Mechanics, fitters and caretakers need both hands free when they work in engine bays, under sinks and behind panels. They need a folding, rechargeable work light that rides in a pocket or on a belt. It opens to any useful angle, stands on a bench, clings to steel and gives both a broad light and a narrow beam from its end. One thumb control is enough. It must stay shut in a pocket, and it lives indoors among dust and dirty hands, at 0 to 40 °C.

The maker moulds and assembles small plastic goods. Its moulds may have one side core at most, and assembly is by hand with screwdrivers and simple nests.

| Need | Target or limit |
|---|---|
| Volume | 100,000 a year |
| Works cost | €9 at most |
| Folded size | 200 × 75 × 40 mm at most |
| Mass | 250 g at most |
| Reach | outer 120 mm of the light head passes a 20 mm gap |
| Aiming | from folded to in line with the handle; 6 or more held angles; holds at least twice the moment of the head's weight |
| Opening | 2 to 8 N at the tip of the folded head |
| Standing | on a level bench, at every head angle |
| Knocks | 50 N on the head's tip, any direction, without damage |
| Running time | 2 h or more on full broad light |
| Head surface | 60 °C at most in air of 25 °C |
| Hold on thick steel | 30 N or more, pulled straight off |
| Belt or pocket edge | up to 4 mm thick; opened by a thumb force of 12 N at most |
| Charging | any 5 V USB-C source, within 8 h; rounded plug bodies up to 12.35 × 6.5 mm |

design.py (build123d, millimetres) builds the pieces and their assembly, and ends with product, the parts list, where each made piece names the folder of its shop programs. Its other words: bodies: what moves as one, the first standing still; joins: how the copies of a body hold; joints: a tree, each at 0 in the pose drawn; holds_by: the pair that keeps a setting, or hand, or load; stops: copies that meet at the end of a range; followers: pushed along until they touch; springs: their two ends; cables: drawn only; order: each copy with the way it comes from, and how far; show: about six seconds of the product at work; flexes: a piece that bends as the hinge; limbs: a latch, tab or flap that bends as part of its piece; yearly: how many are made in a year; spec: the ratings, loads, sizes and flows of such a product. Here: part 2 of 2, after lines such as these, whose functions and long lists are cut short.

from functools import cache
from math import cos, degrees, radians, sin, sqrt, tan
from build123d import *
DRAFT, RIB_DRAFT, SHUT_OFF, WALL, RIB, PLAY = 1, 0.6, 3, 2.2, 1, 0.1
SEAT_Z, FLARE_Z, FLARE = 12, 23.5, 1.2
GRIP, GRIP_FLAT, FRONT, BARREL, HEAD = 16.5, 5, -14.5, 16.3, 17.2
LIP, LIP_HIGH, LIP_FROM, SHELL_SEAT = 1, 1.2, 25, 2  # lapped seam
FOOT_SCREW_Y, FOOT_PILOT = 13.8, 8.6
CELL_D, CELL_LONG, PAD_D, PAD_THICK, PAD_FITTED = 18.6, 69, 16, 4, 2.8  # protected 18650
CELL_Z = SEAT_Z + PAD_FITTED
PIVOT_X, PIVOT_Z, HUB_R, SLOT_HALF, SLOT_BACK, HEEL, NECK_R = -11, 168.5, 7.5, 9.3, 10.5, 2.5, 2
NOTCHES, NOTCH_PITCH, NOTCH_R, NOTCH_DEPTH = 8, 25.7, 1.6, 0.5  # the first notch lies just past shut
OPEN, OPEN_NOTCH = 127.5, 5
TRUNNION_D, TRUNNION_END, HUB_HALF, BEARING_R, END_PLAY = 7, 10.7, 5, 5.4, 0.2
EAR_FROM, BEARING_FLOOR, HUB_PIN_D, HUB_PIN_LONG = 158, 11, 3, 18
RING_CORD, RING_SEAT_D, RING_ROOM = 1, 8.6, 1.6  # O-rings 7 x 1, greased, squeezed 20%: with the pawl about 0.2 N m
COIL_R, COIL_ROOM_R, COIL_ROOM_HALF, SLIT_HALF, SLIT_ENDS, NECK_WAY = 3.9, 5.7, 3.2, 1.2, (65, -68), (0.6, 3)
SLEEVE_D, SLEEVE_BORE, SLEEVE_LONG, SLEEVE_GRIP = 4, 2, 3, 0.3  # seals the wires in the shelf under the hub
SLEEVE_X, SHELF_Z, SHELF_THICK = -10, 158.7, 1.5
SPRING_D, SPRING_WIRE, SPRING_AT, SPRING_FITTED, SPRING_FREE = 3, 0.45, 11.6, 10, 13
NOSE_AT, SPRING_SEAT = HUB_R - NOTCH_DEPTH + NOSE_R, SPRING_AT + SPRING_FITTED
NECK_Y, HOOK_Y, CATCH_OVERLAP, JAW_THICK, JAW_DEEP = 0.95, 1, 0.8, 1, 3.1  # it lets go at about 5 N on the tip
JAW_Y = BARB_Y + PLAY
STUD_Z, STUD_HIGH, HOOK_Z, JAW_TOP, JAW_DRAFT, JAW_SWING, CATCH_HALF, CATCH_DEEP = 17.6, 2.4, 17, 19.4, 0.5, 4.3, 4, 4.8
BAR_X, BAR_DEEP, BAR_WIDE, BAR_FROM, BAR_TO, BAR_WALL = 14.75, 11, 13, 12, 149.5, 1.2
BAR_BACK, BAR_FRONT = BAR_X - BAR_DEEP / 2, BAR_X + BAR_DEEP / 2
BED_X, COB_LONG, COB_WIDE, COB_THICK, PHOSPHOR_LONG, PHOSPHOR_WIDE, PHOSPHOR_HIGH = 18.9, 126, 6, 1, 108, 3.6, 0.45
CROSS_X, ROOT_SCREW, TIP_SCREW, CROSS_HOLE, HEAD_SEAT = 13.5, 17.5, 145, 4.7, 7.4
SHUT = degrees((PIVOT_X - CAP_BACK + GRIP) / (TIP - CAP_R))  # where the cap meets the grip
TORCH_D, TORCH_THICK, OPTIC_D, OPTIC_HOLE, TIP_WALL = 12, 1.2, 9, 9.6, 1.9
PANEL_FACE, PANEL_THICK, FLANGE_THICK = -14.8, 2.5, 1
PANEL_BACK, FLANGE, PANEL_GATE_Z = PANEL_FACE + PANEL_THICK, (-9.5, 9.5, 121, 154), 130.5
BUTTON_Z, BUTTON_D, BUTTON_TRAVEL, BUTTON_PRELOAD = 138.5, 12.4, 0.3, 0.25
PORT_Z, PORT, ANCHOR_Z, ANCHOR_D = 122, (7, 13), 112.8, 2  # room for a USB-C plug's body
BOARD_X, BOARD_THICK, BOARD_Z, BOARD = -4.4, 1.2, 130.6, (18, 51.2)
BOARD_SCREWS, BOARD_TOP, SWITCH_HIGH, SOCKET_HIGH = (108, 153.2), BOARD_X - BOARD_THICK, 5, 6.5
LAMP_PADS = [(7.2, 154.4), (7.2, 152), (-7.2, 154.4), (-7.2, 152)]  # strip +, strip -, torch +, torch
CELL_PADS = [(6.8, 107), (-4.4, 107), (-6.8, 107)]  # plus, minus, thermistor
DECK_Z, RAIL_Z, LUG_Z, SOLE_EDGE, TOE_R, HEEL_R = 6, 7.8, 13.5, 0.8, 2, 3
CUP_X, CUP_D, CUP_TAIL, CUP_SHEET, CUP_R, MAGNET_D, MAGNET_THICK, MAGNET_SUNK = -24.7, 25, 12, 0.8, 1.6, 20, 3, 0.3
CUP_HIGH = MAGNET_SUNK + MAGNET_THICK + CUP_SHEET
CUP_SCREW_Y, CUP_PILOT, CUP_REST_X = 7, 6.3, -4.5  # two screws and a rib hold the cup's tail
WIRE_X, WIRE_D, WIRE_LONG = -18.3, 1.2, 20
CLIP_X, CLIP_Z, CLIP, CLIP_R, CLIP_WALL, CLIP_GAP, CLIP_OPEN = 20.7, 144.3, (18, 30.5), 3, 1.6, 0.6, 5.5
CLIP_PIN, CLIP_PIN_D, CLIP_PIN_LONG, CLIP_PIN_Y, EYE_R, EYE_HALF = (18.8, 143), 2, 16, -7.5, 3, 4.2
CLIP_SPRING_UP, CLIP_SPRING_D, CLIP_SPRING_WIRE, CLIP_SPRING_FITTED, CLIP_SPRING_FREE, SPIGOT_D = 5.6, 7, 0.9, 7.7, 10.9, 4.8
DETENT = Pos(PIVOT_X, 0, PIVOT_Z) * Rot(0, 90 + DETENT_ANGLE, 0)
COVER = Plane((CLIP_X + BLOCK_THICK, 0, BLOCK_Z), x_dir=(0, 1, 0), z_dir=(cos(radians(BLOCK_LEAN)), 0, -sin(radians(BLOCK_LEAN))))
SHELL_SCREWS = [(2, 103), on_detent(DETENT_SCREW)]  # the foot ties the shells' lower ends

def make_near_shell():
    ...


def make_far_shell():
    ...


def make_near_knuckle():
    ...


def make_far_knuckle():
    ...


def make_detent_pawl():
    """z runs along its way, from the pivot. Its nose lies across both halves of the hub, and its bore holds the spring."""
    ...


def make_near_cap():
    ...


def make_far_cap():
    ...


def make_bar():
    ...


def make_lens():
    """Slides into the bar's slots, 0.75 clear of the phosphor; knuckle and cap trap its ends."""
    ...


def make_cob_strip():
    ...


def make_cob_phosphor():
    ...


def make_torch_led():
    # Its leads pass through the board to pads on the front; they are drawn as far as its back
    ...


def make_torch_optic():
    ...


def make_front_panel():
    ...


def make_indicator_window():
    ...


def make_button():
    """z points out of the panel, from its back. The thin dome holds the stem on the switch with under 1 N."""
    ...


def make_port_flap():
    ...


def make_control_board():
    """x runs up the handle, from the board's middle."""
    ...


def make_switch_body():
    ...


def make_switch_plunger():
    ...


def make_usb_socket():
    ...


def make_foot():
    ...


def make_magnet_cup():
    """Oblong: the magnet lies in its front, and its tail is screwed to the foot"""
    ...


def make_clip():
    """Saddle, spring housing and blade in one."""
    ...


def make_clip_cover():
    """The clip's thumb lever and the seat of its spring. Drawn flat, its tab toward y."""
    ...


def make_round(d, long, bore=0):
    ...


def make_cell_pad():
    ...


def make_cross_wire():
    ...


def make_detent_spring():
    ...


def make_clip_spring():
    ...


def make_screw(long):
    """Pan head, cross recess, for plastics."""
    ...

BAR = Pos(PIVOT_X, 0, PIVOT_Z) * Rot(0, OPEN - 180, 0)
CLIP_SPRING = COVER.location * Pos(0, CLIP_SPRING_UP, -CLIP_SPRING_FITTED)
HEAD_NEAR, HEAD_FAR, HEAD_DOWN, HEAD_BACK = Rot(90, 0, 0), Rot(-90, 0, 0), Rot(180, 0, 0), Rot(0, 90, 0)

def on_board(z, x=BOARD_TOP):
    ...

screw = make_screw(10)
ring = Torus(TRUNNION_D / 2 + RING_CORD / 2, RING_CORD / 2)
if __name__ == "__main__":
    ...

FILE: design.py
    assembly = Compound(children=[
        Location() * make_near_shell(),  # Near shell-1
        Location() * make_far_shell(),  # Far shell-1
        *[Pos(x, SHELL_SEAT, z) * HEAD_FAR * screw for x, z in SHELL_SCREWS],  # Shell screw
        Pos(0, 0, CELL_Z) * make_round(CELL_D, CELL_LONG),  # Cell-1
        Pos(0, 0, SEAT_Z) * make_cell_pad(),  # Cell pad-1
        Location() * make_front_panel(),  # Front panel-1
        Location() * make_indicator_window(),  # Indicator window-1
        Location() * make_port_flap(),  # Port flap-1
        on_board(BUTTON_Z, PANEL_BACK) * make_button(),  # Button-1
        on_board(BOARD_Z, BOARD_X) * make_control_board(),  # Control board-1
        on_board(BUTTON_Z) * make_switch_body(),  # Switch body-1
        on_board(BUTTON_Z) * make_switch_plunger(),  # Switch plunger-1
        on_board(PORT_Z) * make_usb_socket(),  # USB socket-1
        *[Pos(BOARD_X, 0, z) * HEAD_BACK * make_screw(8) for z in BOARD_SCREWS],  # Board screw
        DETENT * make_detent_pawl(),  # Detent pawl-1
        DETENT * Pos(0, 0, SPRING_AT) * make_detent_spring(),  # Detent spring-1
        *[BAR * Pos(0, side * (HUB_HALF + RING_ROOM / 2 + PLAY), 0) * HEAD_NEAR * ring for side in (-1, 1)],  # Friction ring
        Pos(SLEEVE_X, 0, SHELF_Z - SLEEVE_LONG / 2) * make_round(SLEEVE_D, SLEEVE_LONG, SLEEVE_BORE),  # Wire sleeve-1
        BAR * Pos(0, -HUB_PIN_LONG / 2, 0) * HEAD_FAR * make_round(HUB_PIN_D, HUB_PIN_LONG),  # Hub pin-1
        BAR * make_near_knuckle(),  # Near knuckle-1
        BAR * make_far_knuckle(),  # Far knuckle-1
        BAR * make_bar(),  # Bar-1
        BAR * make_cob_strip(),  # COB strip-1
        BAR * make_cob_phosphor(),  # COB LED phosphor-1
        BAR * make_lens(),  # Lens-1
        BAR * make_near_cap(),  # Near cap-1
        BAR * make_far_cap(),  # Far cap-1
        BAR * Pos(BAR_X, 0, BAR_TO) * make_torch_led(),  # Torch LED-1
        BAR * Pos(BAR_X, 0, BAR_TO + TORCH_THICK) * make_torch_optic(),  # Torch optic-1
        *[BAR * Pos(CROSS_X, -HEAD_SEAT, z) * HEAD_NEAR * make_screw(14) for z in (ROOT_SCREW, TIP_SCREW)],  # Bar screw
        Location() * make_foot(),  # Foot-1
        Location() * make_magnet_cup(),  # Magnet cup-1
        *[Pos(CUP_X + CUP_TAIL, y, CUP_HIGH - CUP_SHEET) * HEAD_DOWN * make_screw(6) for y in (-CUP_SCREW_Y, CUP_SCREW_Y)],  # Cup screw
        Pos(CUP_X, 0, MAGNET_SUNK) * make_round(MAGNET_D, MAGNET_THICK),  # Foot magnet-1
        Pos(WIRE_X, WIRE_LONG / 2, CUP_HIGH + WIRE_D / 2) * HEAD_NEAR * make_cross_wire(),  # Cross wire-1
        *[Pos(0, y, SEAT_Z - SHELL_SEAT) * HEAD_DOWN * screw for y in (-FOOT_SCREW_Y, FOOT_SCREW_Y)],  # Foot screw
        Location() * make_clip(),  # Clip-1
        COVER.location * make_clip_cover(),  # Clip cover-1
        CLIP_SPRING * make_clip_spring(),  # Clip spring-1
        Pos(CLIP_PIN[0], CLIP_PIN_Y, CLIP_PIN[1]) * HEAD_FAR * make_round(CLIP_PIN_D, CLIP_PIN_LONG),  # Clip pin-1
    ])

# ---------------------------------------------------------------- product
def made(name, material, finish, **more):
    return {name: {"folder": name.lower().replace(" ", "_"), "material": material, "finish": finish, **more}}


def in_bar(x, y, z):
    return tuple((BAR * Pos(x, y, z)).position)


def bar_way(x, y, z):
    return tuple(Vector(in_bar(x, y, z)) - Vector(in_bar(0, 0, 0)))


def on_axis(along):
    return tuple((DETENT * Pos(0, 0, along)).position)


def lamp_wire(k, end):
    """From its pad up through the sleeve, once round the hub pin and through the neck, to the points of end."""
    (pad_y, pad_z), out, dy = LAMP_PADS[k], (k % 2 - 0.5) * 0.9, (0.5 - k // 2) * 0.9
    through = [["handle", (BOARD_TOP, pad_y, pad_z), AHEAD], ["handle", (SLEEVE_X + 0.5 - out, 0.6 * pad_y, pad_z + 0.7)],
               *[["handle", (SLEEVE_X - out, dy, SHELF_Z + end_z * SLEEVE_LONG / 2), ABOVE] for end_z in (-1, 1)]]
    for body, turn, y in COIL:
        c, s = cos(radians(turn)), sin(radians(turn))
        through.append([body, (PIVOT_X + (COIL_R + out) * c, y + dy, PIVOT_Z + (COIL_R + out) * s), (s, 0, -c)])
    through += [["bar", in_bar(x, COIL[-1][2] + dy, sum(NECK_WAY) / 2 + out), bar_way(1, 0, 0)] for x in (COIL_ROOM_R + 0.5, 9.5)]
    through += [["bar", in_bar(*point), bar_way(0, 0, 1)] for point in end]
    return {"d": 0.8, "finish": "black rubber" if k % 2 else "red rubber", "through": through}


def cell_wire(k, finish):
    y, z = CELL_PADS[k]
    return {"d": 1, "finish": finish, "through": [["handle", (-3, 0.7 * y, CELL_Z + CELL_LONG), (0, 0, 1)],
                                                  ["handle", (-2.7, y, z - 3), (0, 0, 1)], ["handle", (BOARD_X, y, z), (-1, 0, 0)]]}


def put(names, way=None, travel=30):
    return {"put": names.split(", "), **({"from": way, "travel": travel} if way else {})}


KHAKI, SLATE, BLACK = "#77706a plastic", "#272d36 plastic", "#16181c plastic"
COB = "COB LED strip 3 V 3 W 126 x 6 x 1, aluminium core"
SWITCH = "tactile switch 6 x 6 x 5 SMD, 2.5 N"
NEAR, FAR, AHEAD, BEHIND, BELOW, ABOVE = (0, -1, 0), (0, 1, 0), (-1, 0, 0), (1, 0, 0), (0, 0, -1), (0, 0, 1)

COB_PAD_X, TORCH_LANE = BED_X + COB_THICK + 0.4, BAR_BACK + BAR_WALL + 0.6
COIL = [("handle", 210, 0.2), ("handle", 135, 1), ("handle", 55, 1), ("handle", -25, 0), ("bar", -165, -1.6), ("bar", -240, -1.6)]  # angle, y
DETENT_WAY = tuple(Plane(DETENT).z_dir)
JAWS = {"near jaw": (-1, "Near cap-1"), "far jaw": (1, "Far cap-1")}

product = {
    "name": "Folding rechargeable work light",
    "yearly": 100000,
    "pieces": {
        **made("Near shell", "ABS", KHAKI), **made("Far shell", "ABS", KHAKI),
        **made("Near knuckle", "PA6-GF30", SLATE), **made("Far knuckle", "PA6-GF30", SLATE),
        **made("Near cap", "PC-ABS", SLATE), **made("Far cap", "PC-ABS", SLATE),
        **made("Bar", "aluminium 6063-T6", "black anodised"), **made("Lens", "PC", "clear"),
        **made("Front panel", "PC-ABS", BLACK), **made("Indicator window", "PC", "clear"),
        **made("Button", "silicone", "black rubber"), **made("Port flap", "silicone", "black rubber"),
        **made("Control board", "FR4", "green plastic"), **made("Cell pad", "foam", "black rubber"),
        **made("Detent spring", "spring steel", "steel"), **made("Foot", "PC-ABS", BLACK),
        **made("Magnet cup", "steel DC01", "nickel"), **made("Cross wire", "stainless steel 304", "stainless steel"),
        **made("Detent pawl", "acetal (POM)", "white plastic"), **made("Clip spring", "spring steel", "steel"),
        **made("Clip", "PA6-GF30", SLATE), **made("Clip cover", "PA6-GF30", SLATE),
        "Cell": {"bought": "lithium-ion 18650 pack 3.7 V 2600 mAh with protection board, NTC thermistor and three leads",
                 "finish": "blue plastic", "grams": 48},
        "COB strip": {"bought": COB, "finish": "white paint", "material": "aluminium", "grams": 2},
        "COB LED phosphor": {"bought": COB, "finish": "#f0f08c plastic", "material": "silicone", "grams": 0.2},
        "Torch LED": {"bought": "white LED 3 V 1 W on a 12 mm aluminium board", "finish": "white paint", "material": "aluminium", "grams": 0.5},
        "Torch optic": {"bought": "TIR lens 11.4 mm, 25 degrees", "finish": "clear", "material": "acrylic", "grams": 0.4},
        "Switch body": {"bought": SWITCH, "finish": "black plastic", "grams": 0.2},
        "Switch plunger": {"bought": SWITCH, "finish": "black plastic", "grams": 0.05},
        "USB socket": {"bought": "USB-C socket, vertical, 16 pins, 6.5 high", "finish": "stainless steel", "grams": 0.6},
        "Wire sleeve": {"bought": "silicone sleeve 4 x 2, 3 long", "finish": "black rubber", "material": "silicone"},
        "Hub pin": {"bought": "ISO2338 3x18"}, "Friction ring": {"bought": "ORING 7x1"},
        "Clip pin": {"bought": "knurled pin 2 x 16", "finish": "stainless steel", "material": "stainless steel 304"},
        "Foot magnet": {"bought": "MAGNET 20x3"},  # N42
        "Bar screw": {"bought": "TAPPING 2x14", "finish": "blackened steel"},
        "Cup screw": {"bought": "TAPPING 2x6"},
        "Shell screw": {"bought": "TAPPING 2x10", "finish": "blackened steel"},
        "Foot screw": {"bought": "TAPPING 2x10", "finish": "blackened steel"}, "Board screw": {"bought": "TAPPING 2x8"},
    },
    "bodies": {
        "handle": ["Near shell-1", "Far shell-1"],
        "bar": ["Near knuckle-1", "Far knuckle-1", "Friction ring-1", "Friction ring-2", "Bar-1", "COB strip-1", "COB LED phosphor-1",
                "Lens-1", "Near cap-1", "Far cap-1", "Torch LED-1", "Torch optic-1", "Bar screw-1", "Bar screw-2", "Hub pin-1"],
        "flap": ["Port flap-1"],
        "pawl": ["Detent pawl-1"],
        "clip": ["Clip-1", "Clip cover-1", "Clip pin-1"],
        "button": ["Button-1", "Switch plunger-1"],
    },
    "joins": [
        ["COB strip-1", "Bar-1", "glue"], ["Torch LED-1", "Bar-1", "glue"],  # thermal adhesive
        ["Torch optic-1", "Torch LED-1", "glue"], ["Cell pad-1", "Foot-1", "glue"],  # both are self-adhesive
        ["Wire sleeve-1", "Far shell-1", "clamp"],
        ["COB LED phosphor-1", "COB strip-1", "glue"],  # cast on the strip by its maker
        ["Switch body-1", "Control board-1", "solder"], ["USB socket-1", "Control board-1", "solder"],
        ["Indicator window-1", "Front panel-1", "glue"], ["Port flap-1", "Front panel-1", "snap"],
        ["Foot magnet-1", "Magnet cup-1", "glue"], ["Clip cover-1", "Clip-1", "weld"], ["Clip pin-1", "Clip-1", "press"],
    ],
    "joints": [
        # The two friction rings hold it too, also between the notches
        {"name": "fold", "type": "hinge", "on": "handle", "moves": "bar", "at": (PIVOT_X, 0, PIVOT_Z), "axis": FAR,
         "range": [SHUT - OPEN, 180 - OPEN], "holds_by": ["Detent pawl-1", "Near knuckle-1"]},
        {"name": "detent", "type": "slide", "on": "handle", "moves": "pawl", "at": on_axis(NOSE_AT),
         "axis": DETENT_WAY, "range": [0, NOTCH_DEPTH + PLAY]},
        {"name": "clip", "type": "hinge", "on": "handle", "moves": "clip", "at": (CLIP_PIN[0], 0, CLIP_PIN[1]), "axis": NEAR,
         "range": [0, CLIP_OPEN]},
        # The flap bends beside its anchor, which stays in the panel
        {"name": "port", "type": "hinge", "on": "handle", "moves": "flap", "at": (PANEL_FACE, 0, ANCHOR_Z), "axis": NEAR,
         "range": [0, 100], "flexes": "Port flap-1"},
        # The button's dome and stem give a further 0.3 before the switch clicks
        {"name": "press", "type": "slide", "on": "handle", "moves": "button", "at": (PANEL_FACE, 0, BUTTON_Z), "axis": BEHIND,
         "range": [0, BUTTON_TRAVEL]},
    ],
    "stops": [
        {"joint": "fold", "at": SHUT - OPEN, "between": ["Near cap-1", "Near shell-1"]},
        {"joint": "fold", "at": 180 - OPEN, "between": ["Near knuckle-1", "Near shell-1"]},
        *[{"joint": "clip", "at": at, "between": ["Clip-1", "Near shell-1"]} for at in (0, CLIP_OPEN)],
        {"joint": "press", "at": 0, "between": ["Button-1", "Front panel-1"]},
        {"joint": "press", "at": BUTTON_TRAVEL, "between": ["Switch plunger-1", "Switch body-1"]},
    ],
    "followers": [
        {"joint": "detent", "between": ["Detent pawl-1", "Near knuckle-1"], "toward": -1},
        *[{"joint": name, "between": ["Foot-1", cap], "toward": -1} for name, (side, cap) in JAWS.items()],
    ],
    "springs": [
        {"copy": "Detent spring-1", "from": ["pawl", on_axis(SPRING_AT)], "to": ["handle", on_axis(SPRING_SEAT)]},
        {"copy": "Clip spring-1", "from": ["handle", tuple(CLIP_SPRING.position)],
         "to": ["clip", tuple((CLIP_SPRING * Pos(0, 0, CLIP_SPRING_FITTED)).position)]},
    ],
    "limbs": [
        {"name": name, "of": "Foot-1", "box": [(-GRIP - 0.3, min(side * 0.5, side * 3.4), DECK_Z + PLAY),
                                               (4.2 - GRIP, max(side * 0.5, side * 3.4), JAW_TOP + 1)],
         "at": (JAW_DEEP / 2 - GRIP, side * (JAW_Y + JAW_THICK / 2), DECK_Z + PLAY), "axis": (-side, 0, 0), "range": [0, JAW_SWING]}
        for name, (side, cap) in JAWS.items()
    ],
    "cables": [
        *[lamp_wire(k, [(17, y, 7), (COB_PAD_X, y, BAR_FROM), (COB_PAD_X, y, BAR_FROM + 4)]) for k, y in ((0, 1), (1, -1))],
        *[lamp_wire(k, [(12, y, 6), (TORCH_LANE, y, BAR_FROM), (TORCH_LANE, y, BAR_TO)]) for k, y in ((2, -1.5), (3, -2.5))],
        cell_wire(0, "red rubber"), cell_wire(1, "black rubber"), cell_wire(2, "white rubber"),
    ],
    # The lamp wires are laid in as the bar is built; all wires are soldered to the loose board on the bench
    "order": [
        {"group": "bar", "steps": [
            put("Bar-1"), put("COB strip-1, COB LED phosphor-1", bar_way(1, 0, 0)), put("Lens-1", bar_way(0, 0, 1), 145),
            put("Torch LED-1", bar_way(0, 0, 1)), put("Torch optic-1", bar_way(0, 0, 1)), put("Far cap-1", FAR), put("Near cap-1", NEAR),
            put("Far knuckle-1", FAR), put("Hub pin-1", NEAR), put("Near knuckle-1", NEAR), put("Bar screw-1, Bar screw-2", NEAR),
            put("Friction ring-1", NEAR), put("Friction ring-2", FAR)]},
        {"group": "board", "steps": [put("Control board-1"), put("Switch body-1, Switch plunger-1", AHEAD), put("USB socket-1", AHEAD)]},
        {"group": "front", "steps": [
            put("Front panel-1"), put("Port flap-1", AHEAD), put("Indicator window-1", BEHIND), put("Button-1", BEHIND),
            put("@board", BEHIND), put("Board screw-1, Board screw-2", BEHIND)]},
        {"group": "foot", "steps": [
            put("Foot-1"), put("Cross wire-1", BELOW), put("Magnet cup-1", BELOW), put("Foot magnet-1", BELOW),
            put("Cup screw-1, Cup screw-2", BELOW), put("Cell pad-1", ABOVE)]},
        {"group": "pawl", "steps": [put("Detent pawl-1"), put("Detent spring-1", DETENT_WAY)]},
        {"group": "clip", "steps": [put("Clip-1"), put("Clip cover-1", tuple(COVER.z_dir)), put("Clip spring-1", tuple(-COVER.z_dir))]},
        put("Far shell-1"), put("@pawl", NEAR), put("@front", NEAR), put("Cell-1", NEAR), put("@bar", NEAR),
        put("Wire sleeve-1", NEAR), put("Near shell-1", NEAR),
        put("Shell screw-1, Shell screw-2", FAR), put("@foot", BELOW), put("Foot screw-1, Foot screw-2", BELOW),
        put("@clip", BEHIND), put("Clip pin-1", FAR),
    ],
    "show": [
        {"move": {"fold": SHUT - OPEN}, "seconds": 1.3}, {"move": {"fold": 1 - OPEN}, "seconds": 0.4},
        {"move": {"fold": 180 - OPEN}, "seconds": 1.4},
        {"move": {"press": BUTTON_TRAVEL}, "seconds": 0.3}, {"light": True, "seconds": 0.5}, {"move": {"press": 0}, "seconds": 0.3},
        {"move": {"fold": -2 * NOTCH_PITCH}, "seconds": 1}, {"move": {"fold": 0}, "seconds": 0.7},
        {"move": {"clip": CLIP_OPEN}, "seconds": 0.4}, {"move": {"clip": 0}, "seconds": 0.3},
    ],
    "spec": {"volts": 3.7, "watts": 3, "run_hours": 2, "grams": 220, "loads": [{"joint": "fold", "newtons": 50}]},
}
